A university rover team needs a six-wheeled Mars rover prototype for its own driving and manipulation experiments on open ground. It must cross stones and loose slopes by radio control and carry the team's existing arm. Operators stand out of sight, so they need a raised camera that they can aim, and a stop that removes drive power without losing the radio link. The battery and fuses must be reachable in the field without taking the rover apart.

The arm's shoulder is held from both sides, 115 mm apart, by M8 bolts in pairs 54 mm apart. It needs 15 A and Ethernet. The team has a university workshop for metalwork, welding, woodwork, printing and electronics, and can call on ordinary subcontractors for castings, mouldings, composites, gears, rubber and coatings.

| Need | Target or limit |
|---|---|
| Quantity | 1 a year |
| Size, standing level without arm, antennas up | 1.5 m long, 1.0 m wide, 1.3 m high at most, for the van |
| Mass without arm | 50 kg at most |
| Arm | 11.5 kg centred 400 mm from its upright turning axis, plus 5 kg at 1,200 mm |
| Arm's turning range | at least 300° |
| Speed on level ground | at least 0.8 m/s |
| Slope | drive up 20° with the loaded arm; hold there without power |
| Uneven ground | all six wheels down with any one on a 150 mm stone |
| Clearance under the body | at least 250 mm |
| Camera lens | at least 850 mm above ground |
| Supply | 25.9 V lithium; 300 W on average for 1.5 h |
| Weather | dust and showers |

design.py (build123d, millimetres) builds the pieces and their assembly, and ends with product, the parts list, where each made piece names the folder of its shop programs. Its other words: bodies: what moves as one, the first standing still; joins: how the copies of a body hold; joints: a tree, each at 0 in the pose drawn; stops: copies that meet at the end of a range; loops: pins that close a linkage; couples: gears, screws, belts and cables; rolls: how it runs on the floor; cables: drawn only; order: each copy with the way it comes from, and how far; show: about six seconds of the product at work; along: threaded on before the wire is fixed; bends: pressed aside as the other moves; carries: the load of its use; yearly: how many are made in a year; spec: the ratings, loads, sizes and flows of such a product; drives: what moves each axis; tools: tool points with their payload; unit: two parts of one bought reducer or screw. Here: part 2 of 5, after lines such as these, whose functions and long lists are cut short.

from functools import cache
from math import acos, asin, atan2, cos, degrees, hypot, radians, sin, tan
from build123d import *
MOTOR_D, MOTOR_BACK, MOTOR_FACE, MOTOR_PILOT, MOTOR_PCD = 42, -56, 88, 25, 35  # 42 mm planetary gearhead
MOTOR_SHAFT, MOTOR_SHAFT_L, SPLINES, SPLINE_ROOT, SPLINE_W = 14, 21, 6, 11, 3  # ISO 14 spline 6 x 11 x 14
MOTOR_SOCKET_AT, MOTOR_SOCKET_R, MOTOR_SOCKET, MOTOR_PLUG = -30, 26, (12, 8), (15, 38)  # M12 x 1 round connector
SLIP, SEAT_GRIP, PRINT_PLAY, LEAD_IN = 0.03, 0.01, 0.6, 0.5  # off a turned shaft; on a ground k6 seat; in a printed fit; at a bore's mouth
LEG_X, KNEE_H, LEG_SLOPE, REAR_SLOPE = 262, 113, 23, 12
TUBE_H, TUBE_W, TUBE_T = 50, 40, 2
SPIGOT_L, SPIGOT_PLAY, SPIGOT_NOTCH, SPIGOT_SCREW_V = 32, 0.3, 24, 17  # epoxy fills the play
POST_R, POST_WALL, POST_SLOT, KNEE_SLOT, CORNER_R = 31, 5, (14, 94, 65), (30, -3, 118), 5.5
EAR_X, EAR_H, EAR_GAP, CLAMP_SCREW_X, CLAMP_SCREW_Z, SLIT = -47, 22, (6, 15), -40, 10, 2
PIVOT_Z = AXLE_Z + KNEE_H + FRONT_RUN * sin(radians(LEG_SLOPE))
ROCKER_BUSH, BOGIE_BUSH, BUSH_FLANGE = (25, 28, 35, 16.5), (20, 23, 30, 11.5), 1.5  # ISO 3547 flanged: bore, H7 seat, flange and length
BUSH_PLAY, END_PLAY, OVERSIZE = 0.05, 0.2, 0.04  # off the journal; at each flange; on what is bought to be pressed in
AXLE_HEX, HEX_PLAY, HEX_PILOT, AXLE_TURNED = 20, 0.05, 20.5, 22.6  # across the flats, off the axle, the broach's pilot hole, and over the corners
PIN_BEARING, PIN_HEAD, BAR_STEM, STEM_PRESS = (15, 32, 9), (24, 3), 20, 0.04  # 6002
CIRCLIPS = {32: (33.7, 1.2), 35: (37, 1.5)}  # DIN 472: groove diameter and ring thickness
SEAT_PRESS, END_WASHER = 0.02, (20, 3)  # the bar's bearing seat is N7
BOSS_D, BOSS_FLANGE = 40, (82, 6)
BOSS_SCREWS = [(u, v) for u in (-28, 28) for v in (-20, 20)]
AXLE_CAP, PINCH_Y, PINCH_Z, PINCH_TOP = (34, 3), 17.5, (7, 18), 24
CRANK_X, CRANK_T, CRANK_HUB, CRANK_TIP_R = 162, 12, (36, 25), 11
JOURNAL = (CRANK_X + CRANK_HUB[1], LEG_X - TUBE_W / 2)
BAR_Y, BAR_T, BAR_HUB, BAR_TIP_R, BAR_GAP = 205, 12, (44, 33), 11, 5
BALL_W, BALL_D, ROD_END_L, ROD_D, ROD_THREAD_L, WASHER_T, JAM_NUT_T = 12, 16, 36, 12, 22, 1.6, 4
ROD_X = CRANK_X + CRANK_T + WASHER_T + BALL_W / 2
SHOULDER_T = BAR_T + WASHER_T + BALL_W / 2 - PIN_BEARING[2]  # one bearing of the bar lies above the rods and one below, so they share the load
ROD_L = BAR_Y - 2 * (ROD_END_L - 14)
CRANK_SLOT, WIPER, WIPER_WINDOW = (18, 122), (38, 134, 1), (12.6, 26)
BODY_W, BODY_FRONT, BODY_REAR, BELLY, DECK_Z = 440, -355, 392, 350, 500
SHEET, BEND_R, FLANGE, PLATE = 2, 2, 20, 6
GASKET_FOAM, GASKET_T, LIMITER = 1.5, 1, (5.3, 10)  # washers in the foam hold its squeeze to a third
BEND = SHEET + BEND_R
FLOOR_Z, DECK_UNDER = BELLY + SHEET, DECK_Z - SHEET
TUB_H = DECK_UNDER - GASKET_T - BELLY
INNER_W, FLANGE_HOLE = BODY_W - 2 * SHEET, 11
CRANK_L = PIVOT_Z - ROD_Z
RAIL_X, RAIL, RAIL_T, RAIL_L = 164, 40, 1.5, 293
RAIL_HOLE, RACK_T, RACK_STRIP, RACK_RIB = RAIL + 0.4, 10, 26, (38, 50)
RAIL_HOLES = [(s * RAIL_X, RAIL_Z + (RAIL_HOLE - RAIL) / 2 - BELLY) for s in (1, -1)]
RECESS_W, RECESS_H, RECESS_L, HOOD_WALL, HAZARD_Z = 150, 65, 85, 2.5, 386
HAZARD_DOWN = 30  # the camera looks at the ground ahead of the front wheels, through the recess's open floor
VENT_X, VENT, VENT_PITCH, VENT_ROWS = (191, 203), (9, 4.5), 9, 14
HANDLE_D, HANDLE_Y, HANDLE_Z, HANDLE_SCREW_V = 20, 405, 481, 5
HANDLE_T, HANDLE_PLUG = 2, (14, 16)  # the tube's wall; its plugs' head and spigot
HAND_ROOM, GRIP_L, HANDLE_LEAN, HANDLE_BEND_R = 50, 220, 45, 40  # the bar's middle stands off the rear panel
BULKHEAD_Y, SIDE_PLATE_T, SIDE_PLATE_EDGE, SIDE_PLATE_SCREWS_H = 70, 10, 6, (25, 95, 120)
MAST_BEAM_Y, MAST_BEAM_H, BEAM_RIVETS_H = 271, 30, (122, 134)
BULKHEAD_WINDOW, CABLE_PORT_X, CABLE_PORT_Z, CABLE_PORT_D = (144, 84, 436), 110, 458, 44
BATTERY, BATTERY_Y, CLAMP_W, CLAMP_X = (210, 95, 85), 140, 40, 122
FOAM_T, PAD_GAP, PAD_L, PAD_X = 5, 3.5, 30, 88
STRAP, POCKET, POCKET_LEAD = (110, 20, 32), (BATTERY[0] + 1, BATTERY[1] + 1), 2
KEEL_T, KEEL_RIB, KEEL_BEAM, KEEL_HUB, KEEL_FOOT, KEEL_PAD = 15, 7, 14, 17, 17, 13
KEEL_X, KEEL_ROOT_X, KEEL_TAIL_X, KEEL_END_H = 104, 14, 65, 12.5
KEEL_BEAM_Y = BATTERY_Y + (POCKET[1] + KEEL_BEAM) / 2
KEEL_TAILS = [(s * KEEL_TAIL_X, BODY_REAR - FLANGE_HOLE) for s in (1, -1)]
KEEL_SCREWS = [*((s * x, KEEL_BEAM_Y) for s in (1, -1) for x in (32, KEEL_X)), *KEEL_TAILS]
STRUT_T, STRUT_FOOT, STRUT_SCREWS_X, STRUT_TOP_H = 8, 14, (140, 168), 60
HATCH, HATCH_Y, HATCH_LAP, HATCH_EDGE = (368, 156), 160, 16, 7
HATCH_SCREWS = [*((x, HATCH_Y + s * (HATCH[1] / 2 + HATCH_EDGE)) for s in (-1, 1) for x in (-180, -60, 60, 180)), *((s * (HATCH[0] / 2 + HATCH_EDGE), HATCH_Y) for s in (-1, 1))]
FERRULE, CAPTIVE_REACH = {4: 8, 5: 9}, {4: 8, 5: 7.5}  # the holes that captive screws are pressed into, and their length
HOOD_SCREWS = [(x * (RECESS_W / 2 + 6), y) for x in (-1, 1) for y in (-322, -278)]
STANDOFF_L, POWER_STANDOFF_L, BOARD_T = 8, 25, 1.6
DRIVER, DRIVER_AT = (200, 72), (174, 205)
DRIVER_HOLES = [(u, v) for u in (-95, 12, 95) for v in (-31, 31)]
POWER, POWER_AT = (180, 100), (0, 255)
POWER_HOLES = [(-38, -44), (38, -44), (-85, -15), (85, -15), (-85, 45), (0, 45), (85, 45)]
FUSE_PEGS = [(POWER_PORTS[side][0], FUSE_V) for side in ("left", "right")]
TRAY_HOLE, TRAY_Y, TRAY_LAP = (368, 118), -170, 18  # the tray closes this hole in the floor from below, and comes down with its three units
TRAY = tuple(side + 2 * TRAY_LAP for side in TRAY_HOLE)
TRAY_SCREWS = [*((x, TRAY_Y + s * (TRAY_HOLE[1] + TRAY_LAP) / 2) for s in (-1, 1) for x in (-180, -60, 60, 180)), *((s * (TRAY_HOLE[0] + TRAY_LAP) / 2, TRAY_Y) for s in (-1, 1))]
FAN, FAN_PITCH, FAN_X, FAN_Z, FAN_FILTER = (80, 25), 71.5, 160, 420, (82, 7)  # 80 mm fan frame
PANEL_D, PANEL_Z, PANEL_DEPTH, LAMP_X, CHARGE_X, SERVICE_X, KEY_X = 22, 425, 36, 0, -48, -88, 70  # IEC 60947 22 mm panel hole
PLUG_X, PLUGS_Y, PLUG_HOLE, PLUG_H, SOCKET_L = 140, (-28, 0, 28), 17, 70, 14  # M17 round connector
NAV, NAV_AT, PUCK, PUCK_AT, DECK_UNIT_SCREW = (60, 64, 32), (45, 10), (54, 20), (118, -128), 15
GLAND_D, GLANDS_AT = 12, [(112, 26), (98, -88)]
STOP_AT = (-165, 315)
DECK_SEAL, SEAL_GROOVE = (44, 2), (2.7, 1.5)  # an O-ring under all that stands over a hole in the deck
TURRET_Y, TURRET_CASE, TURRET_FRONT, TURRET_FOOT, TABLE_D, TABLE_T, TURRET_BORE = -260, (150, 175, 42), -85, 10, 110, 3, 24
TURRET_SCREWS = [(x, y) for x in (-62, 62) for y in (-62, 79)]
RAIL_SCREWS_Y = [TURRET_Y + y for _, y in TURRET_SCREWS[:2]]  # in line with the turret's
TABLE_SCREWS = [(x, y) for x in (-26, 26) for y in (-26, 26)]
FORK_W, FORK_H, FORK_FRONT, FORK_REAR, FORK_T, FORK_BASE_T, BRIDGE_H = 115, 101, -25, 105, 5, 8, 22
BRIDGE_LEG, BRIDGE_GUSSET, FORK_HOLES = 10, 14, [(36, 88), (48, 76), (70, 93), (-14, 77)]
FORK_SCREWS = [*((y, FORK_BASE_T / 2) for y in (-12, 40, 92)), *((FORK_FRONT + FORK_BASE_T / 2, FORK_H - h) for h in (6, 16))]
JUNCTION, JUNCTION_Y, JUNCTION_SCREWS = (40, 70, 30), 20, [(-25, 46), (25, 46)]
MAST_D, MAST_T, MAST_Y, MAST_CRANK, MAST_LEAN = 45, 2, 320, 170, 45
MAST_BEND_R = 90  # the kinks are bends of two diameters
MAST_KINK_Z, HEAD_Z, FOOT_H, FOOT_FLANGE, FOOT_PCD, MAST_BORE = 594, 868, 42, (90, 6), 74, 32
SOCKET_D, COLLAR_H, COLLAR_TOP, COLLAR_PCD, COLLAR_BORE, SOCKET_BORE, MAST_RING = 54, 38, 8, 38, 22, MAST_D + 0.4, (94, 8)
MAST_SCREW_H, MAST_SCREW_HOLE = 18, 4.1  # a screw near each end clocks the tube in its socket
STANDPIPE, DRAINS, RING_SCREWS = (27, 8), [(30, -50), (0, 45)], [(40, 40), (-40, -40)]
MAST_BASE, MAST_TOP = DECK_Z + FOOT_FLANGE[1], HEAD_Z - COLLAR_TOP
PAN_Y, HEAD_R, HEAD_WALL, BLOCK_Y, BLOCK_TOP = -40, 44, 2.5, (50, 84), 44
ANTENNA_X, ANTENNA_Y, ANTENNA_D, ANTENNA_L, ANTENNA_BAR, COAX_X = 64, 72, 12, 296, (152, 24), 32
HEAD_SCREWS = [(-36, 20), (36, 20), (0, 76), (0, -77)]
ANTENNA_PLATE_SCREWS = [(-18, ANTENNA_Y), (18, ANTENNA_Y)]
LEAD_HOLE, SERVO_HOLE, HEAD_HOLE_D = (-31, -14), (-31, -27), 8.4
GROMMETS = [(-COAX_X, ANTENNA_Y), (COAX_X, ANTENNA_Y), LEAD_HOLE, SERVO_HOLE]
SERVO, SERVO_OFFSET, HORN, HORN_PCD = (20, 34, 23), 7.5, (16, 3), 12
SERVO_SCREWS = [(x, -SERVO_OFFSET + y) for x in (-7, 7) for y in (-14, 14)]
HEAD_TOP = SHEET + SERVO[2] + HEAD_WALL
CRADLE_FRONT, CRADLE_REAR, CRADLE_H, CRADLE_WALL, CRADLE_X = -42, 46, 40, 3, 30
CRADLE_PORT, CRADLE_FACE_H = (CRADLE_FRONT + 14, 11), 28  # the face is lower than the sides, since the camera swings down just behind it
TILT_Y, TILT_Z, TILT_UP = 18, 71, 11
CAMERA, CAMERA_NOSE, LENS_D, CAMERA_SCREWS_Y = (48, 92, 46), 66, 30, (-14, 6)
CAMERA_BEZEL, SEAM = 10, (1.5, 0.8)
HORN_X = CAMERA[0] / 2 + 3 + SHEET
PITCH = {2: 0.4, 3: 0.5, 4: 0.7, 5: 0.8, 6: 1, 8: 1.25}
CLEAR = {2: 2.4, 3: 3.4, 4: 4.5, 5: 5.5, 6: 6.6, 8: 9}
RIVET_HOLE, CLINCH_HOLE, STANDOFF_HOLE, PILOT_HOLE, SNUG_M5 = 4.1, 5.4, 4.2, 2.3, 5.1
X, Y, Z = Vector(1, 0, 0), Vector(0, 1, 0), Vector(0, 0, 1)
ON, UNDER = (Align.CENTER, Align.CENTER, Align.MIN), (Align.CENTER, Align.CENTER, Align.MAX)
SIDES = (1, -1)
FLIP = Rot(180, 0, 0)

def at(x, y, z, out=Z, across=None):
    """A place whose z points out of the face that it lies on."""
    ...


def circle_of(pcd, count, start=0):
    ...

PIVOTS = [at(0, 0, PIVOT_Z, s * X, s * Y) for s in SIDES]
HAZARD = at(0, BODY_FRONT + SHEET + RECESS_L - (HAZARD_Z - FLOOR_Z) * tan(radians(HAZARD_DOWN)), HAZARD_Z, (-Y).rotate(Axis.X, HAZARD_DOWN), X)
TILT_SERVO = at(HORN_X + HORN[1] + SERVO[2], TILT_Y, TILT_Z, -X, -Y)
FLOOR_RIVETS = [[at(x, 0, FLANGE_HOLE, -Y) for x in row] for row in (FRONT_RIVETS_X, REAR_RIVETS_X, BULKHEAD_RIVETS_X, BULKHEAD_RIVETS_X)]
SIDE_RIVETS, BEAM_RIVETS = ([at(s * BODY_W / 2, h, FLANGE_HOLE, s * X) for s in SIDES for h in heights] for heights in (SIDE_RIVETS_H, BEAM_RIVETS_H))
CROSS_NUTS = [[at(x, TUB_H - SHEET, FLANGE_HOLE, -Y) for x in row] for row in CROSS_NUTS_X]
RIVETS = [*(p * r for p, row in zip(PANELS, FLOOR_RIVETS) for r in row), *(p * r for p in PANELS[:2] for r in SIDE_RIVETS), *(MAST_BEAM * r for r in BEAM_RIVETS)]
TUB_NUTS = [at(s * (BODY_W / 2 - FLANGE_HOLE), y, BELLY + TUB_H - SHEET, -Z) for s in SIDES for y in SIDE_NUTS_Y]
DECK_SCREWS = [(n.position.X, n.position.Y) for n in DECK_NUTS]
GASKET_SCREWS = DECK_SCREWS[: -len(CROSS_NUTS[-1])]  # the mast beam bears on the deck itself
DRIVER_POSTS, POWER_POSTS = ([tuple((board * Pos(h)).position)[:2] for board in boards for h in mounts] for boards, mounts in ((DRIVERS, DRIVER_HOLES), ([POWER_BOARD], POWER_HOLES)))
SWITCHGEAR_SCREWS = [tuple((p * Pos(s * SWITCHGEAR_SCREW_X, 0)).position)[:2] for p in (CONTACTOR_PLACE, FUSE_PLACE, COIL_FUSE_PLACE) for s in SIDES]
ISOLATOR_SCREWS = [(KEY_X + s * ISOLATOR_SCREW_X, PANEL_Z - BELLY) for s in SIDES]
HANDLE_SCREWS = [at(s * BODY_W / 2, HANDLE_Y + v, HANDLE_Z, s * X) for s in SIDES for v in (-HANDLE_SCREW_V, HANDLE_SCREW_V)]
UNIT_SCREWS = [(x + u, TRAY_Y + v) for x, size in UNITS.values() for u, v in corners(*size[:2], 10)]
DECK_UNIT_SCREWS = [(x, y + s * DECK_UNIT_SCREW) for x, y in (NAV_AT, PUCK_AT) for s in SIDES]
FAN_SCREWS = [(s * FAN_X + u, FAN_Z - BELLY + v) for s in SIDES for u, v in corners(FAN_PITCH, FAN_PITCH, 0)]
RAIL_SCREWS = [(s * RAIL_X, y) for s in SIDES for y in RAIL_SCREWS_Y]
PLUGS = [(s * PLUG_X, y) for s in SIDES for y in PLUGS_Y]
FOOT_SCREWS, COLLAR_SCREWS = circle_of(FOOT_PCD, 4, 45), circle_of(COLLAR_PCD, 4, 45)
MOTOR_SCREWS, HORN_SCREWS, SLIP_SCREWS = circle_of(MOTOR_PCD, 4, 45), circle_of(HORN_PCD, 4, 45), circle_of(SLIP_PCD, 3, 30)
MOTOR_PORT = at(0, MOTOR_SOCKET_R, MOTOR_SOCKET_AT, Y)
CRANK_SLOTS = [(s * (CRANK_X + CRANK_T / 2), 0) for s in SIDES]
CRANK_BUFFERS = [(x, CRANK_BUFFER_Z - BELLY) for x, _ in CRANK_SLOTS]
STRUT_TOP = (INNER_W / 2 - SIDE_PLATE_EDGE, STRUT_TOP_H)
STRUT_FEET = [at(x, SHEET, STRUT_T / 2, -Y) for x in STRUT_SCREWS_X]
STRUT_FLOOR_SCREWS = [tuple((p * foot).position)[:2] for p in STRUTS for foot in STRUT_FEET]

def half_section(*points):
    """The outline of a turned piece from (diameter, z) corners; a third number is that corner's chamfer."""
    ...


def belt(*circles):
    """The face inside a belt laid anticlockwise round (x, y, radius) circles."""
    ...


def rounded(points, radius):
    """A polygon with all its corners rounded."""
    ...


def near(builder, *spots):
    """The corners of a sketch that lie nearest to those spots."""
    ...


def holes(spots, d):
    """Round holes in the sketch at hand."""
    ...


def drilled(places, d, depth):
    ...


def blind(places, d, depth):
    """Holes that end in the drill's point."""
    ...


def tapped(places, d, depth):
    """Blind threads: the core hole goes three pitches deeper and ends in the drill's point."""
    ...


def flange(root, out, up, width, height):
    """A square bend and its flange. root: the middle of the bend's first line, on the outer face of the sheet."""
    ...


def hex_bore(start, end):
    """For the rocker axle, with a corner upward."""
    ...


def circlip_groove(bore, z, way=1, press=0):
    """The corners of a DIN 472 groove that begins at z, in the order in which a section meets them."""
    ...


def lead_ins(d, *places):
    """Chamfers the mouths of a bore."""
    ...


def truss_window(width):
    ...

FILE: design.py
AXLE_ENDS = (CRANK_X + 1, LEG_X + TUBE_W / 2 - 1)
AXLE_HOLLOW = 50  # the core holes of its end threads run on so deep, to save mass


def turned_axle():
    journal, (start, end), core = ROCKER_BUSH[0] - BUSH_PLAY, AXLE_ENDS, round(8 - PITCH[8], 1)
    with BuildPart() as axle:
        revolve(half_section((0, start), (AXLE_TURNED, start, 1.6), (AXLE_TURNED, JOURNAL[0]), (journal, JOURNAL[0], LEAD_IN), (journal, JOURNAL[1]), (AXLE_TURNED, JOURNAL[1]),
                             (AXLE_TURNED, end, 1.6), (0, end)), Axis.Z)
        faces = [at(0, 0, start, -Z), at(0, 0, end)]
        blind(faces, core, AXLE_HOLLOW)
        drilled(faces, 8, 14)
    return axle.part


@cache
def make_rocker_axle():
    """Crank and rocker sit on its hexagons, and are drawn against the ends of its journal."""
    blank = turned_axle()
    with BuildPart() as axle:
        add(blank)
        for low, high in ((AXLE_ENDS[0], JOURNAL[0]), (JOURNAL[1], AXLE_ENDS[1])):
            with BuildSketch(Plane.XY.offset(low)):
                Circle(AXLE_HEX)
                RegularPolygon((AXLE_HEX - HEX_PLAY) / 2, 6, major_radius=False, rotation=90, mode=Mode.SUBTRACT)
            extrude(amount=high - low, mode=Mode.SUBTRACT)
    return axle.part


def end_cap(size, screw):
    with BuildPart() as cap:
        with BuildSketch():
            Circle(size[0] / 2)
            holes([(0, 0)], CLEAR[screw])
        extrude(amount=size[1])
    return cap.part


@cache
def make_axle_cap():
    return end_cap(AXLE_CAP, 8)


@cache
def make_end_washer():
    return end_cap(END_WASHER, 6)


PINCH_SCREWS = [at(CRANK_HUB[0] / 2, PINCH_Y, z, X) for z in PINCH_Z]


@cache
def make_crank():
    """Two screws draw its slit hub shut on the axle's hexagon, so the body's pitch has no play. The flats bear 50 MPa under the arm's rated load."""
    r, length = CRANK_HUB[0] / 2, CRANK_HUB[1]
    with BuildPart() as crank:
        with BuildSketch():
            add(belt((0, 0, r), (0, -CRANK_L, CRANK_TIP_R)))
            add(belt((0, -40, 7), (0, 36 - CRANK_L, CORNER_R)), mode=Mode.SUBTRACT)
            holes([(0, -CRANK_L)], 8)
        extrude(amount=CRANK_T)
        with BuildSketch() as hub:
            Circle(r)
            Rectangle(2 * r, PINCH_TOP, align=(Align.CENTER, Align.MIN))
            fillet(near(hub, (r, PINCH_TOP), (-r, PINCH_TOP)), 2)
        extrude(amount=length)
        hex_bore(0, length)
        lead_ins(HEX_PILOT, Pos(0, 0, length))
        Box(SLIT, PINCH_TOP, length, align=(Align.CENTER, Align.MIN, Align.MIN), mode=Mode.SUBTRACT)
        drilled(PINCH_SCREWS, CLEAR[5], r)
        drilled(PINCH_SCREWS, 5, 2 * r)
    return crank.part


@cache
def make_crank_wiper():
    """Closes the crank's slot with two lips, which the crank parts as it swings."""
    with BuildPart() as wiper:
        with BuildSketch():
            RectangleRounded(*WIPER[:2], 4)
            RectangleRounded(*WIPER_WINDOW, 1, mode=Mode.SUBTRACT)
            SlotOverall(CRANK_SLOT[1], 1, rotation=90, mode=Mode.SUBTRACT)
        extrude(amount=WIPER[2])
    return wiper.part


@cache
def make_differential_bar():
    """z = 0 is its top; the hub hangs below."""
    bore, hub, bottom = PIN_BEARING[1], (0, 0, BAR_HUB[0] / 2), -BAR_HUB[1]
    with BuildPart() as bar:
        with BuildSketch():
            add(belt((-ROD_X, 0, BAR_TIP_R), hub, (ROD_X, 0, BAR_TIP_R), hub))
            for s in SIDES:
                add(belt((s * 42, 0, 12), (s * 78, 0, 10)), mode=Mode.SUBTRACT)
                add(belt((s * 102, 0, 9), (s * (ROD_X - 26), 0, CORNER_R)), mode=Mode.SUBTRACT)
            holes([(s * ROD_X, 0) for s in SIDES], 8)
        extrude(amount=-BAR_T)
        Cylinder(BAR_HUB[0] / 2 - 1, BAR_HUB[1], align=UNDER)
        revolve(half_section((0, 0), (bore - 4, 0), (bore - 4, -SHOULDER_T), (bore - SEAT_PRESS, -SHOULDER_T), *circlip_groove(bore, -SHOULDER_T - 2 * PIN_BEARING[2], -1, SEAT_PRESS),
                             (bore - SEAT_PRESS, bottom + 0.4), (bore + 0.8, bottom), (0, bottom)), Axis.Z, mode=Mode.SUBTRACT)
    return bar.part


@cache
def make_tie_rod():
    """Half a turn of a rod end sets its length by 0.6 mm, or the rocker by 0.3 degrees."""
    end, shoulder = ROD_L / 2, ROD_L / 2 - ROD_THREAD_L
    with BuildPart() as rod:
        revolve(half_section((0, -end), (8, -end, 0.9), (8, -shoulder), (ROD_D, -shoulder, 1), (ROD_D, shoulder, 1), (8, shoulder), (8, end, 0.9), (0, end)), Axis.Z)
        drilled([at(ROD_D / 2, 0, 0, X)], 4, ROD_D)  # holds it against the jam nuts
    return rod.part


# ---------------------------------------------------------------- body


@cache
def make_tub():
    """Floor, sides and top flanges; z = 0 is the belly."""
    own, ear_z = Pos(0, 0, -BELLY), HANDLE_Z - BELLY
    ear_r = TUB_H - BEND - ear_z
    with BuildPart() as tub:
        with BuildSketch(Plane.XZ.offset(-BODY_REAR)):
            with Locations((0, TUB_H / 2)):
                RectangleRounded(BODY_W, TUB_H, BEND)
                RectangleRounded(INNER_W, TUB_H - 2 * SHEET, BEND_R, mode=Mode.SUBTRACT)
            with Locations((0, TUB_H)):
                Rectangle(BODY_W - 2 * FLANGE, 2 * BEND, mode=Mode.SUBTRACT)
        extrude(amount=BODY_REAR - BODY_FRONT)
        with BuildSketch(Plane.YZ.offset(INNER_W / 2), Plane.YZ.offset(-BODY_W / 2)):
            with Locations((HANDLE_Y - 20, ear_z)):
                SlotCenterToCenter(40, 2 * ear_r)
        extrude(amount=SHEET)
        with BuildSketch():
            with Locations(*CRANK_SLOTS):
                RectangleRounded(*CRANK_SLOT, 2)
            with Locations((0, BODY_FRONT)):
                RectangleRounded(RECESS_W, 2 * (SHEET + RECESS_L), 2)
            with Locations((0, TRAY_Y)):
                RectangleRounded(*TRAY_HOLE, 6)
        extrude(amount=SHEET, mode=Mode.SUBTRACT)
        for spots, d in ((KEEL_SCREWS, CLEAR[5]), ([*SWITCHGEAR_SCREWS, *STRUT_FLOOR_SCREWS], CLEAR[4]), (HOOD_SCREWS, CLEAR[3]), ([*DRIVER_POSTS, *POWER_POSTS], STANDOFF_HOLE),
                         (TRAY_SCREWS, CLINCH_HOLE), ([(0, BAR_Y)], BAR_STEM + 1)):
            drilled([Pos(x, y, SHEET) for x, y in spots], d, SHEET)
        drilled([own * r for r in RIVETS], RIVET_HOLE, SHEET)
        drilled([own * n for n in TUB_NUTS], CLINCH_HOLE, SHEET)
        drilled([own * p * Pos(0, 0, BODY_W / 2) for p in PIVOTS], BOSS_D + 0.4, SHEET)
        drilled([own * p * Pos(u, v, BODY_W / 2) for p in PIVOTS for u, v in BOSS_SCREWS], CLEAR[6], SHEET)
        drilled([own * screw for screw in HANDLE_SCREWS], CLEAR[4], SHEET)
    return tub.part


WEB_LOW, WEB_HIGH, WEB_W = SHEET + BEND, TUB_H - BEND, INNER_W - 2 * BEND
BETWEEN_CRANKS, BETWEEN_FLANGES = 280, BODY_W - 2 * FLANGE - 4


def cross_panel(web, nuts, bottom=(), floor_rivets=(), side_rivets=(), low=WEB_LOW):
    """A panel across the tub: y = 0 is the belly, z = 0 its outer face. bottom: (middle, width) of each lower flange."""
    extrude(web, amount=SHEET)
    flange((0, WEB_HIGH, 0), Y, Z, BETWEEN_FLANGES, FLANGE)
    for x, width in bottom:
        flange((x, WEB_LOW, 0), -Y, Z, width, FLANGE)
    for s in SIDES if side_rivets else ():
        flange((s * WEB_W / 2, (low + WEB_HIGH) / 2, 0), s * X, Z, WEB_HIGH - low - 4, FLANGE)
    drilled([*floor_rivets, *side_rivets], RIVET_HOLE, 2 * SHEET)
    drilled(nuts, CLINCH_HOLE, SHEET)


def web_outline(width, rails, low=WEB_LOW):
    with BuildSketch() as web:
        with Locations((0, low)):
            Rectangle(width, WEB_HIGH - low, align=(Align.CENTER, Align.MIN))
        if rails:
            with Locations(*RAIL_HOLES):
                Rectangle(RAIL_HOLE, RAIL_HOLE, mode=Mode.SUBTRACT)
    return web.sketch


@cache
def make_front_panel():
    foot = (WEB_W - RECESS_W) / 2 - 5
    with BuildPart() as panel:
        with BuildSketch(mode=Mode.PRIVATE) as web:
            add(web_outline(WEB_W, True))
            RectangleRounded(RECESS_W, 2 * RECESS_H, 2, mode=Mode.SUBTRACT)
            with Locations(*((s * x, (WEB_LOW + WEB_HIGH) / 2) for s in SIDES for x in VENT_X)):
                with GridLocations(1, VENT_PITCH, 1, VENT_ROWS):
                    SlotOverall(*VENT, mode=Mode.SUBTRACT)
        cross_panel(web.sketch, CROSS_NUTS[0], [(s * (WEB_W / 2 - 2 - foot / 2), foot) for s in SIDES], FLOOR_RIVETS[0], SIDE_RIVETS)
    return panel.part


@cache
def make_rear_panel():
    """With the fans' grilles and the holes for key switch, lamp and sockets"""
    with BuildPart() as panel:
        with BuildSketch(mode=Mode.PRIVATE) as web:
            add(web_outline(WEB_W, False))
            for v in range(-32, 33, 8):
                with Locations(*((s * FAN_X, FAN_Z - BELLY + v) for s in SIDES)):
                    SlotOverall(round(2 * (37 ** 2 - v ** 2) ** 0.5), 5, mode=Mode.SUBTRACT)
            holes(FAN_SCREWS, CLEAR[4])
            holes([(x, PANEL_Z - BELLY) for x in (KEY_X, LAMP_X, CHARGE_X, SERVICE_X)], PANEL_D + 0.4)
            holes(ISOLATOR_SCREWS, CLEAR[5])
        cross_panel(web.sketch, CROSS_NUTS[1], [(0, WEB_W - 4)], FLOOR_RIVETS[1], SIDE_RIVETS)
        drilled([at(x, 0, FLANGE_HOLE, -Y) for x, _ in KEEL_TAILS], CLEAR[5], 2 * SHEET)
    return panel.part


@cache
def make_mast_beam():
    """With the rear panel it takes the mast's moment off the deck"""
    low = WEB_HIGH - MAST_BEAM_H
    with BuildPart() as beam:
        cross_panel(web_outline(WEB_W, False, low), CROSS_NUTS[4], side_rivets=BEAM_RIVETS, low=low)
    return beam.part


SIDE_PLATE_SCREWS = [(s * (INNER_W / 2 - SIDE_PLATE_EDGE), h) for s in SIDES for h in SIDE_PLATE_SCREWS_H]
STRUT_SCREWS = [(s * STRUT_TOP[0], STRUT_TOP[1]) for s in SIDES]


@cache
def make_bulkhead():
    """Two of them and the side plates make the box that carries the rockers"""
    with BuildPart() as bulkhead:
        with BuildSketch(mode=Mode.PRIVATE) as web:
            add(web_outline(INNER_W - 0.4, True))
            with Locations(*((s * INNER_W / 2, WEB_HIGH) for s in SIDES)):
                Rectangle(2 * FLANGE, 6, mode=Mode.SUBTRACT)
            with Locations((0, BULKHEAD_WINDOW[2] - BELLY)):
                RectangleRounded(*BULKHEAD_WINDOW[:2], 10, mode=Mode.SUBTRACT)
            holes([(s * CABLE_PORT_X, z - BELLY) for s in SIDES for z in (CABLE_PORT_Z, CABLE_PORT_Z - 60)], CABLE_PORT_D)
            holes(CRANK_BUFFERS, CLEAR[5])
            holes([*SIDE_PLATE_SCREWS, *STRUT_SCREWS], 4.2)
            holes([(s * KEEL_X, KEEL_END_H) for s in SIDES], CLEAR[4])
        cross_panel(web.sketch, CROSS_NUTS[2], [(0, BETWEEN_CRANKS)], FLOOR_RIVETS[2])
    return bulkhead.part


@cache
def make_side_plate():
    """Origin on the rocker axis"""
    half, low, high = BULKHEAD_Y - SHEET, BELLY + WEB_LOW - PIVOT_Z, BELLY + WEB_HIGH - 2 - PIVOT_Z
    with BuildPart() as plate:
        with BuildSketch():
            add(rounded([(-half, low), (half, low), (half, high), (-half, high)], 2))
            add(rounded([(24 - half, low + 10), (half - 24, low + 10), (half - 12, -36), (12 - half, -36)], 8), mode=Mode.SUBTRACT)
            holes([(0, 0)], BOSS_D + 0.4)
            holes(BOSS_SCREWS, 6)
        extrude(amount=SIDE_PLATE_T)
        tapped([at(s * half, BELLY + h - PIVOT_Z, SIDE_PLATE_T - SIDE_PLATE_EDGE, s * X) for s in SIDES for h in (*SIDE_PLATE_SCREWS_H, STRUT_TOP_H)], 4, 11)
    return plate.part


@cache
def make_buffer_strut():
    """Backs a crank's buffer behind the bulkhead, and leads its force into the floor and the side plate. y = 0 is the belly"""
    (inner, outer), stud, (x, h), top = STRUT_SCREWS_X, CRANK_BUFFERS[0], STRUT_TOP, SHEET + STRUT_FOOT
    with BuildPart() as strut:
        with BuildSketch():
            add(rounded([(inner - 6, SHEET), (outer + 7, SHEET), (outer + 9, stud[1] - 5), (x + 5, h - 4), (x + 5, h + 6), (x - 3, h + 6),
                         (stud[0] - 6, stud[1] + 9), (inner + 8, top), (inner - 6, top)], 3))
            holes([stud], 5)
            holes([STRUT_TOP], CLEAR[4])
        extrude(amount=STRUT_T)
        tapped(STRUT_FEET, 4, 9)
    return strut.part


KEEL_ENDS = [at(s * KEEL_X, BULKHEAD_Y, KEEL_END_H - SHEET, -Y) for s in SIDES]


@cache
def make_keel_plate():
    """Carries the differential's pin on a cross beam. Two ribs lead its moment forward round the battery to the bulkhead,
    and two aft to the rear panel, so the floor takes shear only. The battery slides down the pocket's chamfer"""
    side, back, slant = POCKET[0] / 2 + KEEL_RIB, KEEL_BEAM_Y + KEEL_BEAM / 2, (KEEL_TAIL_X - KEEL_ROOT_X) / (KEEL_TAILS[0][1] - KEEL_BEAM_Y)
    crotch = [(KEEL_ROOT_X, KEEL_BEAM_Y), (KEEL_ROOT_X + slant * (BAR_Y + KEEL_HUB - KEEL_BEAM_Y), BAR_Y + KEEL_HUB)]
    with BuildPart() as keel:
        with BuildSketch() as outline:
            add(rounded([(-side, BULKHEAD_Y), (side, BULKHEAD_Y), (side, back), (-side, back)], 2))
            with Locations((0, BATTERY_Y)):
                SlotCenterToCenter(2 * CLAMP_X, KEEL_PAD)
            Polygon(*crotch, *((-x, y) for x, y in crotch[::-1]), align=None)
            for s, (x, y) in zip(SIDES, KEEL_TAILS):
                add(belt((s * KEEL_ROOT_X, KEEL_BEAM_Y, KEEL_RIB / 2), (x, y, KEEL_RIB / 2)))
                with Locations((x, y)):
                    Circle(KEEL_PAD / 2)
                nooks = [(side, BATTERY_Y - KEEL_PAD / 2), (side, BATTERY_Y + KEEL_PAD / 2), (KEEL_ROOT_X + KEEL_RIB, back), crotch[1], (KEEL_TAIL_X - 5, y - 4), (KEEL_TAIL_X + 2, y - 6)]
                fillet(near(outline, *((s * u, v) for u, v in nooks)), CORNER_R)
            with Locations((0, BATTERY_Y)):
                RectangleRounded(*POCKET, CORNER_R, mode=Mode.SUBTRACT)
                Rectangle(2 * (side - KEEL_FOOT), POCKET[1], align=(Align.CENTER, Align.MAX), mode=Mode.SUBTRACT)
            holes([(0, BAR_Y)], BAR_STEM)
            holes([*KEEL_SCREWS, *((s * CLAMP_X, BATTERY_Y) for s in SIDES)], 5)
        extrude(amount=KEEL_T)
        with BuildSketch(Plane((0, BATTERY_Y, KEEL_T))):
            RectangleRounded(*(length + 2 * POCKET_LEAD for length in POCKET), CORNER_R + POCKET_LEAD)
        with BuildSketch(Plane((0, BATTERY_Y, KEEL_T - POCKET_LEAD))):
            RectangleRounded(*POCKET, CORNER_R)
        loft(mode=Mode.SUBTRACT)
        with Locations((0, BODY_REAR, 0)):
            Box(BODY_W, 2 * (FLANGE + 2), SHEET, align=ON, mode=Mode.SUBTRACT)  # the tails lie on the rear panel's flange
        lead_ins(BAR_STEM, Pos(0, BAR_Y, KEEL_T))
        tapped(KEEL_ENDS, 4, 9)
    return keel.part


@cache
def make_battery_clamp():
    """z = 0 is the top of the keel plate. The battery's strap stands up through its slot"""
    half, top = BATTERY[0] / 2 + BEND, BATTERY[2] + PAD_GAP - KEEL_T + SHEET
    with BuildPart() as clamp:
        with Locations((0, 0, top)):
            Box(2 * (half - BEND), CLAMP_W, SHEET, align=UNDER)
        for s in SIDES:
            flange((s * (half - BEND), 0, top), s * X, -Z, CLAMP_W, top - BEND)
            flange((s * (half - SHEET), 0, BEND), -Z, s * X, CLAMP_W, CLAMP_X + 10 - half + SHEET)
        with BuildSketch(Plane.XY.offset(top)):
            RectangleRounded(STRAP[0] + 6, STRAP[1] + 4, 3)
        extrude(amount=-SHEET, mode=Mode.SUBTRACT)
        drilled([Pos(s * CLAMP_X, 0, SHEET) for s in SIDES], FERRULE[5], SHEET)
    return clamp.part


def foam_pad(width, length):
    with BuildPart() as pad:
        with BuildSketch():
            RectangleRounded(width, length, 2)
        extrude(amount=FOAM_T)
    return pad.part


@cache
def make_battery_pad():
    """The clamp squeezes it by 30%"""
    return foam_pad(PAD_L, CLAMP_W - 2)


@cache
def make_tray():
    """The lid of the front bay, under the belly; it carries and cools computer, radio and controller"""
    with BuildPart() as tray:
        with BuildSketch():
            with Locations((0, TRAY_Y)):
                RectangleRounded(*TRAY, 8)
            holes([*TRAY_SCREWS, *UNIT_SCREWS], CLEAR[4])
        extrude(amount=SHEET)
    return tray.part


@cache
def make_tray_gasket():
    with BuildPart() as gasket:
        with BuildSketch():
            with Locations((0, TRAY_Y)):
                RectangleRounded(*TRAY, 8)
                RectangleRounded(*TRAY_HOLE, 6, mode=Mode.SUBTRACT)
            holes(TRAY_SCREWS, LIMITER[1])
        extrude(amount=GASKET_FOAM)
    return gasket.part


HAZARD_SCREWS = [(-9, 0), (9, 0)]


def hood_section(wall):
    """The recess from the side, or with a wall round it. Its back leans forward."""
    front, height, lean = BODY_FRONT + SHEET, RECESS_H - SHEET + wall, radians(HAZARD_DOWN)
    back = front + RECESS_L + wall / cos(lean)
    return Plane.YZ * Face(Wire.make_polygon([(front, 0), (back, 0), (back - height * tan(lean), height), (front, height)]))


@cache
def make_camera_hood():
    """Lines the recess in the front; z = 0 is the floor."""
    behind = Pos(0, 0, -FLOOR_Z) * HAZARD * FLIP * Pos(0, 0, HOOD_WALL)
    with BuildPart() as hood:
        extrude(hood_section(HOOD_WALL), amount=RECESS_W / 2 + HOOD_WALL, both=True)
        with Locations(*HOOD_SCREWS):
            Cylinder(4.5, 12, align=ON)
        extrude(hood_section(0), amount=RECESS_W / 2, both=True, mode=Mode.SUBTRACT)
        drilled([at(x, y, 0, -Z) for x, y in HOOD_SCREWS], PILOT_HOLE, 10)
        drilled([behind * Pos(spot) for spot in HAZARD_SCREWS], CLEAR[3], HOOD_WALL + 1)
        drilled([behind], 8, HOOD_WALL + 1)
    return hood.part


@cache
def make_air_filter():
    """Behind the slots where the cooling air leaves"""
    return foam_pad(VENT_X[1] - VENT_X[0] + VENT[0] + 3, VENT_ROWS * VENT_PITCH + 2)


@cache
def make_rail():
    with BuildPart() as rail:
        with BuildSketch(Plane.XZ):
            Rectangle(RAIL, RAIL)
            Rectangle(RAIL - 2 * RAIL_T, RAIL - 2 * RAIL_T, mode=Mode.SUBTRACT)
        extrude(amount=-RAIL_L)
        drilled([Pos(0, y - BODY_FRONT, RAIL / 2) for y in RAIL_SCREWS_Y], CLEAR[5], RAIL_T)
    return rail.part


@cache
def make_nut_strip():
    """Lies inside a rail, whose wall is too thin for a thread"""
    with BuildPart() as strip:
        with BuildSketch():
            with Locations((0, sum(RAIL_SCREWS_Y) / 2)):
                SlotCenterToCenter(RAIL_SCREWS_Y[1] - RAIL_SCREWS_Y[0], 14, rotation=90)
            holes([(0, y) for y in RAIL_SCREWS_Y], 5)
        extrude(amount=PLATE)
    return strip.part


HANDLE_BOW = BODY_REAR + HAND_ROOM + HANDLE_D / 2 - HANDLE_Y
HANDLE_CORNERS = [(HANDLE_PLUG[0] - INNER_W / 2, 0), (-GRIP_L / 2 - HANDLE_BOW / tan(radians(HANDLE_LEAN)), 0), (-GRIP_L / 2, HANDLE_BOW)]
HANDLE_CORNERS += [(-x, y) for x, y in HANDLE_CORNERS[::-1]]


@cache
def make_handle():
    """A tube along the rear edge, bowed back for two hands."""
    with BuildPart() as handle:
        with BuildLine():
            FilletPolyline(*HANDLE_CORNERS, radius=HANDLE_BEND_R)
        with BuildSketch(Plane.YZ.offset(HANDLE_CORNERS[0][0])):
            Circle(HANDLE_D / 2)
            Circle(HANDLE_D / 2 - HANDLE_T, mode=Mode.SUBTRACT)
        sweep()
    return handle.part


@cache
def make_handle_plug():
    """Bonded into the tube's end; two screws keep it from turning. z = 0 lies on the tub's ear"""
    (head, length), d = HANDLE_PLUG, HANDLE_D - 2 * HANDLE_T - SPIGOT_PLAY
    with BuildPart() as plug:
        revolve(half_section((0, 0), (HANDLE_D, 0), (HANDLE_D, -head), (d, -head), (d, -head - length, 1), (0, -head - length)), Axis.Z)
        tapped([Pos(s * HANDLE_SCREW_V, 0) for s in SIDES], 4, 11)
    return plug.part

@cache
def make_deck():
    with BuildPart() as deck:
        with BuildSketch():
            add(rounded([(-BODY_W / 2, BODY_FRONT), (BODY_W / 2, BODY_FRONT), (BODY_W / 2, BODY_REAR), (-BODY_W / 2, BODY_REAR)], 3))
            with Locations((0, HATCH_Y)):
                RectangleRounded(*HATCH, 6, mode=Mode.SUBTRACT)
            holes([*DECK_SCREWS, *DECK_UNIT_SCREWS, *((x, MAST_Y + y) for x, y in RING_SCREWS)], CLEAR[4])
            holes(RAIL_SCREWS, CLEAR[5])
            holes([*((x, TURRET_Y + y) for x, y in TURRET_SCREWS), *((x, MAST_Y + y) for x, y in FOOT_SCREWS)], CLEAR[6])
            holes(HATCH_SCREWS, CLINCH_HOLE)
            holes(PLUGS, PLUG_HOLE + 0.3)
            holes([*GLANDS_AT, NAV_AT, PUCK_AT], GLAND_D + 0.3)
            holes([(0, TURRET_Y)], TURRET_BORE)
            holes([(x, TURRET_Y + y) for x, y in SLIP_SCREWS], CLEAR[3])
            holes([STOP_AT], PANEL_D + 0.4)
            holes([(0, MAST_Y)], MAST_BORE)
        extrude(amount=SHEET)
    return deck.part


@cache
def make_deck_gasket():
    """Lies on the flanges of tub, panels and bulkheads"""
    inner = BODY_W / 2 - FLANGE
    bays = [(BODY_FRONT + FLANGE, -BULKHEAD_Y), (FLANGE - BULKHEAD_Y, BULKHEAD_Y - FLANGE), (BULKHEAD_Y, BODY_REAR - FLANGE)]
    with BuildPart() as gasket:
        with BuildSketch():
            with Locations((0, (BODY_FRONT + BODY_REAR) / 2)):
                RectangleRounded(BODY_W - 2, BODY_REAR - BODY_FRONT - 2, 3)
            for front, back in bays:
                with Locations((0, (front + back) / 2)):
                    RectangleRounded(2 * inner, back - front, 3, mode=Mode.SUBTRACT)
            holes(GASKET_SCREWS, LIMITER[1])
        extrude(amount=GASKET_FOAM)
    return gasket.part


@cache
def make_hatch():
    with BuildPart() as hatch:
        with BuildSketch():
            with Locations((0, HATCH_Y)):
                RectangleRounded(*(side + 2 * HATCH_LAP for side in HATCH), 8)
            holes(HATCH_SCREWS, FERRULE[4])
        extrude(amount=SHEET)
    return hatch.part


@cache
def make_hatch_gasket():
    with BuildPart() as gasket:
        with BuildSketch():
            with Locations((0, HATCH_Y)):
                RectangleRounded(*(side + 2 * HATCH_LAP for side in HATCH), 8)
                RectangleRounded(*HATCH, 6, mode=Mode.SUBTRACT)
            holes(HATCH_SCREWS, FERRULE[4] + 0.5)
        extrude(amount=GASKET_FOAM)
    return gasket.part


@cache
def make_rack_plate():
    """Leads the arm's moment into the rails by a strip under each pair of the turret's screws; origin on the turret's axis"""
    half, front, back = RAIL_X + 14, BODY_FRONT + FLANGE + 2 - TURRET_Y, TURRET_SCREWS[1][1] + 11
    with BuildPart() as rack:
        with BuildSketch():
            add(rounded([(-half, front), (half, front), (half, back), (-half, back)], 5))
            for left, right in ((-2 * half, -RACK_RIB[1]), (-RACK_RIB[0], RACK_RIB[0]), (RACK_RIB[1], 2 * half)):
                add(rounded([(left, front + RACK_STRIP), (right, front + RACK_STRIP), (right, back - RACK_STRIP), (left, back - RACK_STRIP)], 10), mode=Mode.SUBTRACT)
            holes(TURRET_SCREWS, 6)
            holes([(x, y - TURRET_Y) for x, y in RAIL_SCREWS], CLEAR[5])
        extrude(amount=RACK_T)
    return rack.part


# ---------------------------------------------------------------- turret fork


@cache
def make_fork_base():
    with BuildPart() as base:
        with BuildSketch():
            add(rounded([(-FORK_W / 2, FORK_FRONT - 12), (FORK_W / 2, FORK_FRONT - 12), (FORK_W / 2, FORK_REAR), (-FORK_W / 2, FORK_REAR)], 3))
            with Locations((0, FORK_REAR - 25)):
                RectangleRounded(FORK_W - 36, 30, 6, mode=Mode.SUBTRACT)
            holes([(0, 0)], TURRET_BORE)
            holes(TABLE_SCREWS, CLEAR[6])
            holes(JUNCTION_SCREWS, 3)
        extrude(amount=FORK_BASE_T)
        tapped([at(s * FORK_W / 2, y, z, s * X) for s in SIDES for y, z in FORK_SCREWS[:3]], 4, 9)
    return base.part


@cache
def make_fork_side():
    """x runs backward. The two large holes at the top take the arm's shoulder."""
    waist, peak = (52, 68), 80
    with BuildPart() as side:
        with BuildSketch():
            add(rounded([(FORK_FRONT, 0), (FORK_REAR, 0), (FORK_REAR, 12), waist, (peak, FORK_H - 11), (peak, FORK_H), (FORK_FRONT, FORK_H)], 3))
            for window in ([(-17, 14), (28, 14), (-17, 50)], [(40, 14), (90, 14), (48, 58)], [(30, 22), (38, 60), (-16, 60)], [(-10, 68), (42, 68), (16, 93)]):
                add(rounded(window, 4), mode=Mode.SUBTRACT)
            holes(FORK_SCREWS, CLEAR[4])
            holes(FORK_HOLES, 6)
            holes([(0, FORK_H - 11), (peak - 26, FORK_H - 11)], CLEAR[8])
        extrude(amount=FORK_T)
    return side.part


@cache
def make_fork_bridge():
    """A portal that stands on the base; y = 0 is its top."""
    half, foot = FORK_W / 2 - BRIDGE_LEG, FORK_BASE_T - FORK_H
    with BuildPart() as bridge:
        with BuildSketch():
            Rectangle(FORK_W, -foot, align=(Align.CENTER, Align.MAX))
            side = [(half, 2 * foot), (half, -BRIDGE_H - BRIDGE_GUSSET), (half - BRIDGE_GUSSET, -BRIDGE_H)]
            add(rounded([*side, *((-x, y) for x, y in side[::-1])], 4), mode=Mode.SUBTRACT)
        extrude(amount=FORK_BASE_T)
        tapped([at(s * FORK_W / 2, z - FORK_H, FORK_BASE_T / 2, s * X) for s in SIDES for _, z in FORK_SCREWS[3:]], 4, 9)
    return bridge.part


ARM_SOCKET = at(0, JUNCTION_Y + JUNCTION[1] / 2, JUNCTION[2] / 2, Y, X)


@cache
def make_junction_box():
    with BuildPart() as box:
        with BuildSketch():
            with Locations((0, JUNCTION_Y)):
                RectangleRounded(*JUNCTION[:2], 4)
        extrude(amount=JUNCTION[2])
        with BuildSketch():
            with Locations((0, JUNCTION_SCREWS[0][1])):
                SlotCenterToCenter(2 * JUNCTION_SCREWS[1][0], 10)
            holes(JUNCTION_SCREWS, CLEAR[3])
        extrude(amount=3)
        with BuildSketch():
            with Locations((0, JUNCTION_Y)):
                RectangleRounded(JUNCTION[0] - 4, JUNCTION[1] - 4, 2)
        extrude(amount=JUNCTION[2] - 2, mode=Mode.SUBTRACT)
        drilled([ARM_SOCKET], PLUG_HOLE + PRINT_PLAY, 2)
    return box.part


# ---------------------------------------------------------------- mast and head

MAST_TANGENT = MAST_BEND_R * tan(radians(MAST_LEAN / 2))
MAST_CORNERS = [(0, 0), (0, MAST_KINK_Z - MAST_BASE), (MAST_CRANK, MAST_KINK_Z - MAST_BASE + MAST_CRANK / tan(radians(MAST_LEAN))), (MAST_CRANK, MAST_TOP - MAST_BASE)]
MAST_SCREWS = [(0, MAST_SCREW_H), (MAST_CRANK, MAST_TOP - MAST_BASE - MAST_SCREW_H)]


@cache
def make_mast():
    with BuildPart() as mast:
        with BuildLine(Plane.YZ):
            FilletPolyline(*MAST_CORNERS, radius=MAST_BEND_R)
        with BuildSketch():
            Circle(MAST_D / 2)
            Circle(MAST_D / 2 - MAST_T, mode=Mode.SUBTRACT)
        sweep()
        drilled([at(MAST_D / 2, y, z, X) for y, z in MAST_SCREWS], MAST_SCREW_HOLE, 2 * MAST_T)
    return mast.part


@cache
def make_mast_foot():
    """The recess in its sole holds the deck seal."""
    recess, depth = sum(DECK_SEAL) + SEAL_GROOVE[0], SEAL_GROOVE[1]
    with BuildPart() as foot:
        revolve(half_section((MAST_BORE, depth, 0.5), (recess, depth), (recess, 0, 0.3), (FOOT_FLANGE[0], 0), (FOOT_FLANGE[0], FOOT_FLANGE[1], 0.8), (SOCKET_D, FOOT_FLANGE[1]), (SOCKET_D, FOOT_H, 1),
                             (SOCKET_BORE, FOOT_H, 0.8), (SOCKET_BORE, FOOT_FLANGE[1]), (MAST_BORE, FOOT_FLANGE[1], 0.5)), Axis.Z)
        drilled([Pos(x, y, FOOT_FLANGE[1]) for x, y in FOOT_SCREWS], CLEAR[6], FOOT_FLANGE[1])
        drilled([at(SOCKET_D / 2, 0, FOOT_FLANGE[1] + MAST_SCREW_H, X)], 4, SOCKET_D / 2)
    return foot.part


@cache
def make_mast_ring():
    """Takes the foot's screws under the deck; two screws of its own keep it there when the mast is off"""
    with BuildPart() as ring:
        with BuildSketch():
            RectangleRounded(MAST_RING[0], MAST_RING[0], 6)
            holes([(0, 0)], SOCKET_D)
            holes(FOOT_SCREWS, 6)
            holes(RING_SCREWS, 4)
        extrude(amount=MAST_RING[1])
    return ring.part


@cache
def make_mast_collar():
    """Its standpipe centres the head plate, and keeps water on the plate out of the mast."""
    pipe, height = STANDPIPE
    with BuildPart() as collar:
        revolve(half_section((SOCKET_BORE, -COLLAR_H, 0.8), (SOCKET_D, -COLLAR_H, 1), (SOCKET_D, 0), (pipe, 0), (pipe, height, 0.5), (COLLAR_BORE, height, 1),
                             (COLLAR_BORE, -COLLAR_TOP, 0.5), (SOCKET_BORE, -COLLAR_TOP)), Axis.Z)
        drilled([Pos(spot) for spot in COLLAR_SCREWS], 4, COLLAR_TOP)
        drilled([at(SOCKET_D / 2, 0, -COLLAR_TOP - MAST_SCREW_H, X)], 4, SOCKET_D / 2)
    return collar.part


def head_outline(inset=0):
    with BuildSketch() as outline:
        with Locations((0, PAN_Y)):
            Circle(HEAD_R - inset)
            Rectangle(2 * (HEAD_R - inset), BLOCK_Y[1] - inset - PAN_Y, align=(Align.CENTER, Align.MIN))
    return outline.sketch


ANTENNAS = [(s * ANTENNA_X, ANTENNA_Y) for s in SIDES]


@cache
def make_head_plate():
    with BuildPart() as plate:
        with BuildSketch():
            add(head_outline())
            with Locations((0, ANTENNA_Y)):
                SlotOverall(*ANTENNA_BAR)
            holes([(0, 0)], STANDPIPE[0] + 0.3)
            holes(DRAINS, 4)
            holes(COLLAR_SCREWS, CLEAR[4])
            holes(HEAD_SCREWS, CLEAR[3])
            holes([(x, PAN_Y + y) for x, y in SERVO_SCREWS], CLEAR[2])
            holes([*ANTENNAS, *GROMMETS], HEAD_HOLE_D)
        extrude(amount=SHEET)
    return plate.part


@cache
def make_head_housing():
    """Covers the pan servo; the block at its rear carries the antenna plate."""
    block = (0, sum(BLOCK_Y) / 2, SHEET)
    with BuildPart() as housing:
        for inset, mode in ((0, Mode.ADD), (HEAD_WALL, Mode.SUBTRACT)):
            extrude(Pos(0, 0, SHEET) * head_outline(inset), amount=HEAD_TOP - SHEET - inset, mode=mode)
            with Locations(block):
                Box(2 * (HEAD_R - inset), BLOCK_Y[1] - BLOCK_Y[0] - 2 * inset, BLOCK_TOP - SHEET - inset, align=ON, mode=mode)
        for x, y in HEAD_SCREWS:
            with Locations((x, y, SHEET)):
                Cylinder(6, (BLOCK_TOP if y > BLOCK_Y[0] else HEAD_TOP) - SHEET, align=ON)
        with Locations(*((x, y, BLOCK_TOP) for x, y in ANTENNA_PLATE_SCREWS)):
            Cylinder(4, 12, align=UNDER)
        drilled([at(x, y, SHEET, -Z) for x, y in HEAD_SCREWS], PILOT_HOLE, 10)
        drilled([Pos(x, y, BLOCK_TOP) for x, y in ANTENNA_PLATE_SCREWS], PILOT_HOLE, 10)
        drilled([Pos(0, PAN_Y, HEAD_TOP)], HORN[0] + 1.5, HEAD_WALL)
        with Locations(*((s * HEAD_R, BLOCK_Y[0] + 6, 0) for s in SIDES)):
            Box(2 * SEAM[1], SEAM[0], BLOCK_TOP, align=ON, mode=Mode.SUBTRACT)
    return housing.part


@cache
def make_antenna_plate():
    with BuildPart() as plate:
        with BuildSketch():
            with Locations((0, ANTENNA_Y)):
                SlotOverall(*ANTENNA_BAR)
            holes(ANTENNAS, ANTENNA_D + 0.4)
            holes(ANTENNA_PLATE_SCREWS, CLEAR[3])
        extrude(amount=SHEET)
    return plate.part


@cache
def make_cradle():
    """Turns on the pan servo's horn. The tower at its left holds the tilt servo."""
    length, middle, back = CRADLE_REAR - CRADLE_FRONT, (CRADLE_REAR + CRADLE_FRONT) / 2, HORN_X + HORN[1] + SERVO[2]
    top, seat = TILT_Z + SERVO[1] / 2 - SERVO_OFFSET, TILT_Z - SERVO[1] / 2 - SERVO_OFFSET
    outward = (Align.MIN, Align.CENTER, Align.MIN)
    with BuildPart() as cradle:
        with BuildSketch():
            with Locations((0, middle)):
                RectangleRounded(2 * (CRADLE_X + CRADLE_WALL), length, 3)
        extrude(amount=CRADLE_H - 8)
        with Locations((0, middle - CRADLE_WALL, CRADLE_WALL)):
            Box(2 * CRADLE_X, length, CRADLE_H, align=ON, mode=Mode.SUBTRACT)
        with Locations((0, CRADLE_FRONT + CRADLE_WALL / 2, 0)):
            Box(2 * CRADLE_X, CRADLE_WALL, CRADLE_FACE_H, align=ON)
        with Locations((CRADLE_X + CRADLE_WALL - 1, TILT_Y, CRADLE_H / 2)):
            Box(back + HEAD_WALL - CRADLE_X - CRADLE_WALL + 1, SERVO[0] + 2 * HEAD_WALL + PRINT_PLAY, top - CRADLE_H / 2, align=outward)
        with Locations((back, TILT_Y, seat - PRINT_PLAY / 2)):
            Box(back, SERVO[0] + PRINT_PLAY, SERVO[1] + 1, align=(Align.MAX, Align.CENTER, Align.MIN), mode=Mode.SUBTRACT)
        with Locations((back - 3, TILT_Y, CRADLE_H / 2 + HEAD_WALL)):
            Box(back - CRADLE_X, 8, TILT_Z, align=(Align.MAX, Align.CENTER, Align.MIN), mode=Mode.SUBTRACT)  # the servo's lead
        drilled([TILT_SERVO * Pos(x, y) for x, y in SERVO_SCREWS], CLEAR[2], HEAD_WALL)
        drilled([Pos(x, y, CRADLE_WALL) for x, y in HORN_SCREWS], CLEAR[2], CRADLE_WALL)
        drilled([at(-CRADLE_X - CRADLE_WALL, *CRADLE_PORT, -X)], 13, CRADLE_WALL)
    return cradle.part


@cache
def make_tilt_bracket():
    """Origin on the tilt axis, in the camera's middle."""
    low, width = -CAMERA[2] / 2 - SHEET, 40
    with BuildPart() as bracket:
        with Locations((HORN_X - BEND, -4, low)):
            Box(HORN_X - BEND + 10, width, SHEET, align=(Align.MAX, Align.CENTER, Align.MIN))
        flange((HORN_X - BEND, -4, low), X, Z, width, 11 - low)
        drilled([at(HORN_X, y, z, X) for y, z in HORN_SCREWS], CLEAR[2], SHEET)
        drilled([at(0, y, low, -Z) for y in CAMERA_SCREWS_Y], CLEAR[3], SHEET)
    return bracket.part


# ---------------------------------------------------------------- circuit boards


def bare_board(size, mounts, pegs=()):
    with BuildPart() as board:
        with BuildSketch():
            Rectangle(*size)
            holes(mounts, 3.2)
            if pegs:
                holes(pegs, 2.4)
        extrude(amount=BOARD_T)
    return board.part


@cache
def make_driver_board():
    return bare_board(DRIVER, DRIVER_HOLES)


@cache
def make_power_board():
    return bare_board(POWER, POWER_HOLES, FUSE_PEGS)


# ---------------------------------------------------------------- standard parts


def hexagon(across, z, height, mode=Mode.ADD):
    with BuildSketch(Plane.XY.offset(z)) as flats:
        RegularPolygon(across / 2, 6, major_radius=False)
    extrude(flats.sketch, amount=height, mode=mode)


@cache
def cap_screw(d, length):
    """ISO 4762"""
    head, key = {2: (3.8, 1.5), 3: (5.5, 2.5), 4: (7, 3), 5: (8.5, 4), 6: (10, 5), 8: (13, 6)}[d]
    with BuildPart() as screw:
        revolve(half_section((0, -length), (d, -length, 0.1 * d), (d, 0), (head, 0), (head, d, 0.1 * d), (0, d)), Axis.Z)
        hexagon(key, d, -0.55 * d, Mode.SUBTRACT)
    return screw.part


@cache
def button_screw(d, length):
    """ISO 7380"""
    head, key = {3: (5.7, 2), 4: (7.6, 2.5), 5: (9.5, 3), 6: (10.5, 4), 8: (14, 5)}[d]
    with BuildPart() as screw:
        revolve(half_section((0, -length), (d, -length, 0.1 * d), (d, 0), (head, 0), (head, 0.08 * d), (0.85 * head, 0.28 * d), (1.25 * key, 0.55 * d), (0, 0.55 * d)), Axis.Z)
        hexagon(key, 0.55 * d, -0.33 * d, Mode.SUBTRACT)
    return screw.part


@cache
def make_tapping_screw():
    with BuildPart() as screw:
        revolve(half_section((0, -9.5), (0.6, -9.5), (2.9, -7.2), (2.9, 0), (5.5, 0), (5.5, 2.4, 1), (0, 2.4)), Axis.Z)
    return screw.part


@cache
def nut(d, across, height):
    with BuildPart() as part:
        hexagon(across, 0, height)
        Hole(d / 2)
    return part.part


@cache
def lock_nut(d):
    """ISO 10511"""
    across, flats, height = {3: (5.5, 2.4, 4), 4: (7, 3.2, 5), 5: (8, 4.7, 6.2)}[d]
    with BuildPart() as part:
        hexagon(across, 0, flats)
        Cylinder(0.45 * across, height, align=ON)
        Hole(d / 2)
    return part.part


@cache
def ring(bore, d, height):
    with BuildPart() as part:
        Cylinder(d / 2, height, align=ON)
        Hole(bore / 2)
    return part.part


@cache
def grommet(hole):
    bore, lip = hole - 3.9, hole + 3.1
    with BuildPart() as part:
        revolve(half_section((bore, -1.5), (lip, -1.5, 0.7), (lip, 0), (hole, 0), (hole, SHEET), (lip, SHEET), (lip, SHEET + 1.5, 0.7), (bore, SHEET + 1.5)), Axis.Z)
    return part.part


def edge_trim(window):
    """A U-section laid round a window in a sheet."""
    lip, clear = offset(window, amount=1.5), offset(window, amount=-1.5)
    with BuildPart() as trim:
        extrude(window, amount=SHEET)
        for z in (-1, SHEET):
            extrude(Pos(0, 0, z) * lip, amount=1)
        extrude(Pos(0, 0, -1) * clear, amount=SHEET + 2, mode=Mode.SUBTRACT)
    return trim.part


@cache
def square_trim(width, height, radius):
    return edge_trim(RectangleRounded(width, height, radius))


@cache
def make_truss_trim():
    return edge_trim(truss_window(TUBE_H))


@cache
def captive_screw(d, stand):
    """Knob, ferrule and screw, done up. The ferrule stands that far through the sheet that it is pressed into."""
    ferrule, knob, reach = FERRULE[d] + OVERSIZE, FERRULE[d] + 4, CAPTIVE_REACH[d]
    with BuildPart() as screw:
        revolve(half_section((0, -reach), (d, -reach, 0.1 * d), (d, -SHEET - stand), (ferrule, -SHEET - stand, 0.3), (ferrule, 0), (knob, 0), (knob, 2 * d, 1), (0, 2 * d)), Axis.Z)
        hexagon(d - 1, 2 * d, -3, Mode.SUBTRACT)
    return screw.part


@cache
def flanged_bush(size):
    """z = 0 is the face that its flange lies on."""
    bore, seat, rim, length = size
    with BuildPart() as bush:
        revolve(half_section((bore, BUSH_FLANGE - length), (seat + OVERSIZE, BUSH_FLANGE - length, 0.5), (seat + OVERSIZE, 0), (rim, 0), (rim, BUSH_FLANGE), (bore, BUSH_FLANGE, 0.5)), Axis.Z)
    return bush.part


@cache
def make_rail_plug():
    with BuildPart() as plug:
        Box(RAIL, RAIL, 3, align=ON)
        Box(RAIL - 2 * RAIL_T, RAIL - 2 * RAIL_T, 12, align=UNDER)
        Box(RAIL - 2 * RAIL_T - 4, RAIL - 2 * RAIL_T - 4, 12, align=UNDER, mode=Mode.SUBTRACT)
    return plug.part


@cache
def make_rivet():
    grip = 2 * SHEET
    with BuildPart() as rivet:
        revolve(half_section((0, -grip - 2.4), (4, -grip - 1.8), (7, -grip), (4, -grip), (4, 0), (7, 0), (4, 1.8), (0, 2.4)), Axis.Z)
    return rivet.part


@cache
def make_clinch_nut():
    with BuildPart() as part:
        revolve(half_section((4, -0.9), (CLINCH_HOLE, -0.9), (CLINCH_HOLE, 0), (7.9, 0), (7.9, 2), (4, 2)), Axis.Z)
    return part.part


def inner_ring(bearing):
    bore, d, width = bearing
    return ring(bore, bore + 0.32 * (d - bore), width)


@cache
def outer_ring(bearing):
    bore, d, width = bearing
    seals = bore + 0.32 * (d - bore) + 0.5
    with BuildPart() as part:
        revolve(half_section((seals, 0), (d, 0, 0.3), (d, width, 0.3), (seals, width)), Axis.Z)
    return part.part


@cache
def circlip(bore):
    d, t = CIRCLIPS[bore]
    with BuildPart() as clip:
        with BuildSketch():
            Circle(d / 2)
            Circle(bore / 2 - 2.5, mode=Mode.SUBTRACT)
            Rectangle(d, 8, align=(Align.MIN, Align.CENTER), mode=Mode.SUBTRACT)
        extrude(amount=t)
    return clip.part


@cache
def key(size):
    """DIN 6885 A"""
    with BuildPart() as part:
        with BuildSketch():
            SlotOverall(size[1], size[0])
        extrude(amount=size[0])
    return part.part


@cache
def make_deck_seal():
    """Its groove squeezes it by a quarter."""
    with BuildPart() as part:
        Torus(sum(DECK_SEAL) / 2, DECK_SEAL[1] / 2)
    return part.part


@cache
def make_gland():
    with BuildPart() as gland:
        revolve(half_section((0, -8), (GLAND_D, -8), (GLAND_D, 5.5), (16.7, 5.5), (16.7, 16), (12, 22), (0, 22)), Axis.Z)
        hexagon(15, 0, 3.5)
        Hole(3.3)
    return gland.part


# ---------------------------------------------------------------- bought units


@cache
def make_gearmotor():
    """Brake and encoder lie under the sealed cover at its back, which carries the socket."""
    with BuildPart() as motor:
        revolve(half_section((0, MOTOR_BACK), (MOTOR_D, MOTOR_BACK, 2), (MOTOR_D, MOTOR_FACE, 0.5), (MOTOR_PILOT - 0.03, MOTOR_FACE), (MOTOR_PILOT - 0.03, MOTOR_FACE + 2),
                             (MOTOR_SHAFT + 0.1, MOTOR_FACE + 2), (MOTOR_SHAFT + 0.1, MOTOR_FACE - 8), (20.1, MOTOR_FACE - 8), (20.1, MOTOR_FACE - 12), (0, MOTOR_FACE - 12)), Axis.Z)
        drilled([Pos(x, y, MOTOR_FACE) for x, y in MOTOR_SCREWS], 4, 8)
        with Locations(MOTOR_PORT):
            Cylinder(MOTOR_PLUG[0] / 2, MOTOR_SOCKET_R, align=UNDER)
            Cylinder(MOTOR_SOCKET[0] / 2, MOTOR_SOCKET[1], align=ON)
        with Locations(*((x, y, MOTOR_BACK) for x, y in circle_of(MOTOR_D - 11, 4, 45))):
            Cylinder(2.75, 2, align=UNDER)
    return motor.part


@cache
def make_motor_plug():
    (d, length), (thread_d, depth) = MOTOR_PLUG, MOTOR_SOCKET
    with BuildPart() as plug:
        revolve(half_section((thread_d, 0), (d, 0, 0.5), (d, length - 10), (9, length), (0, length), (0, depth + 1), (thread_d, depth + 1)), Axis.Z)
    return plug.part
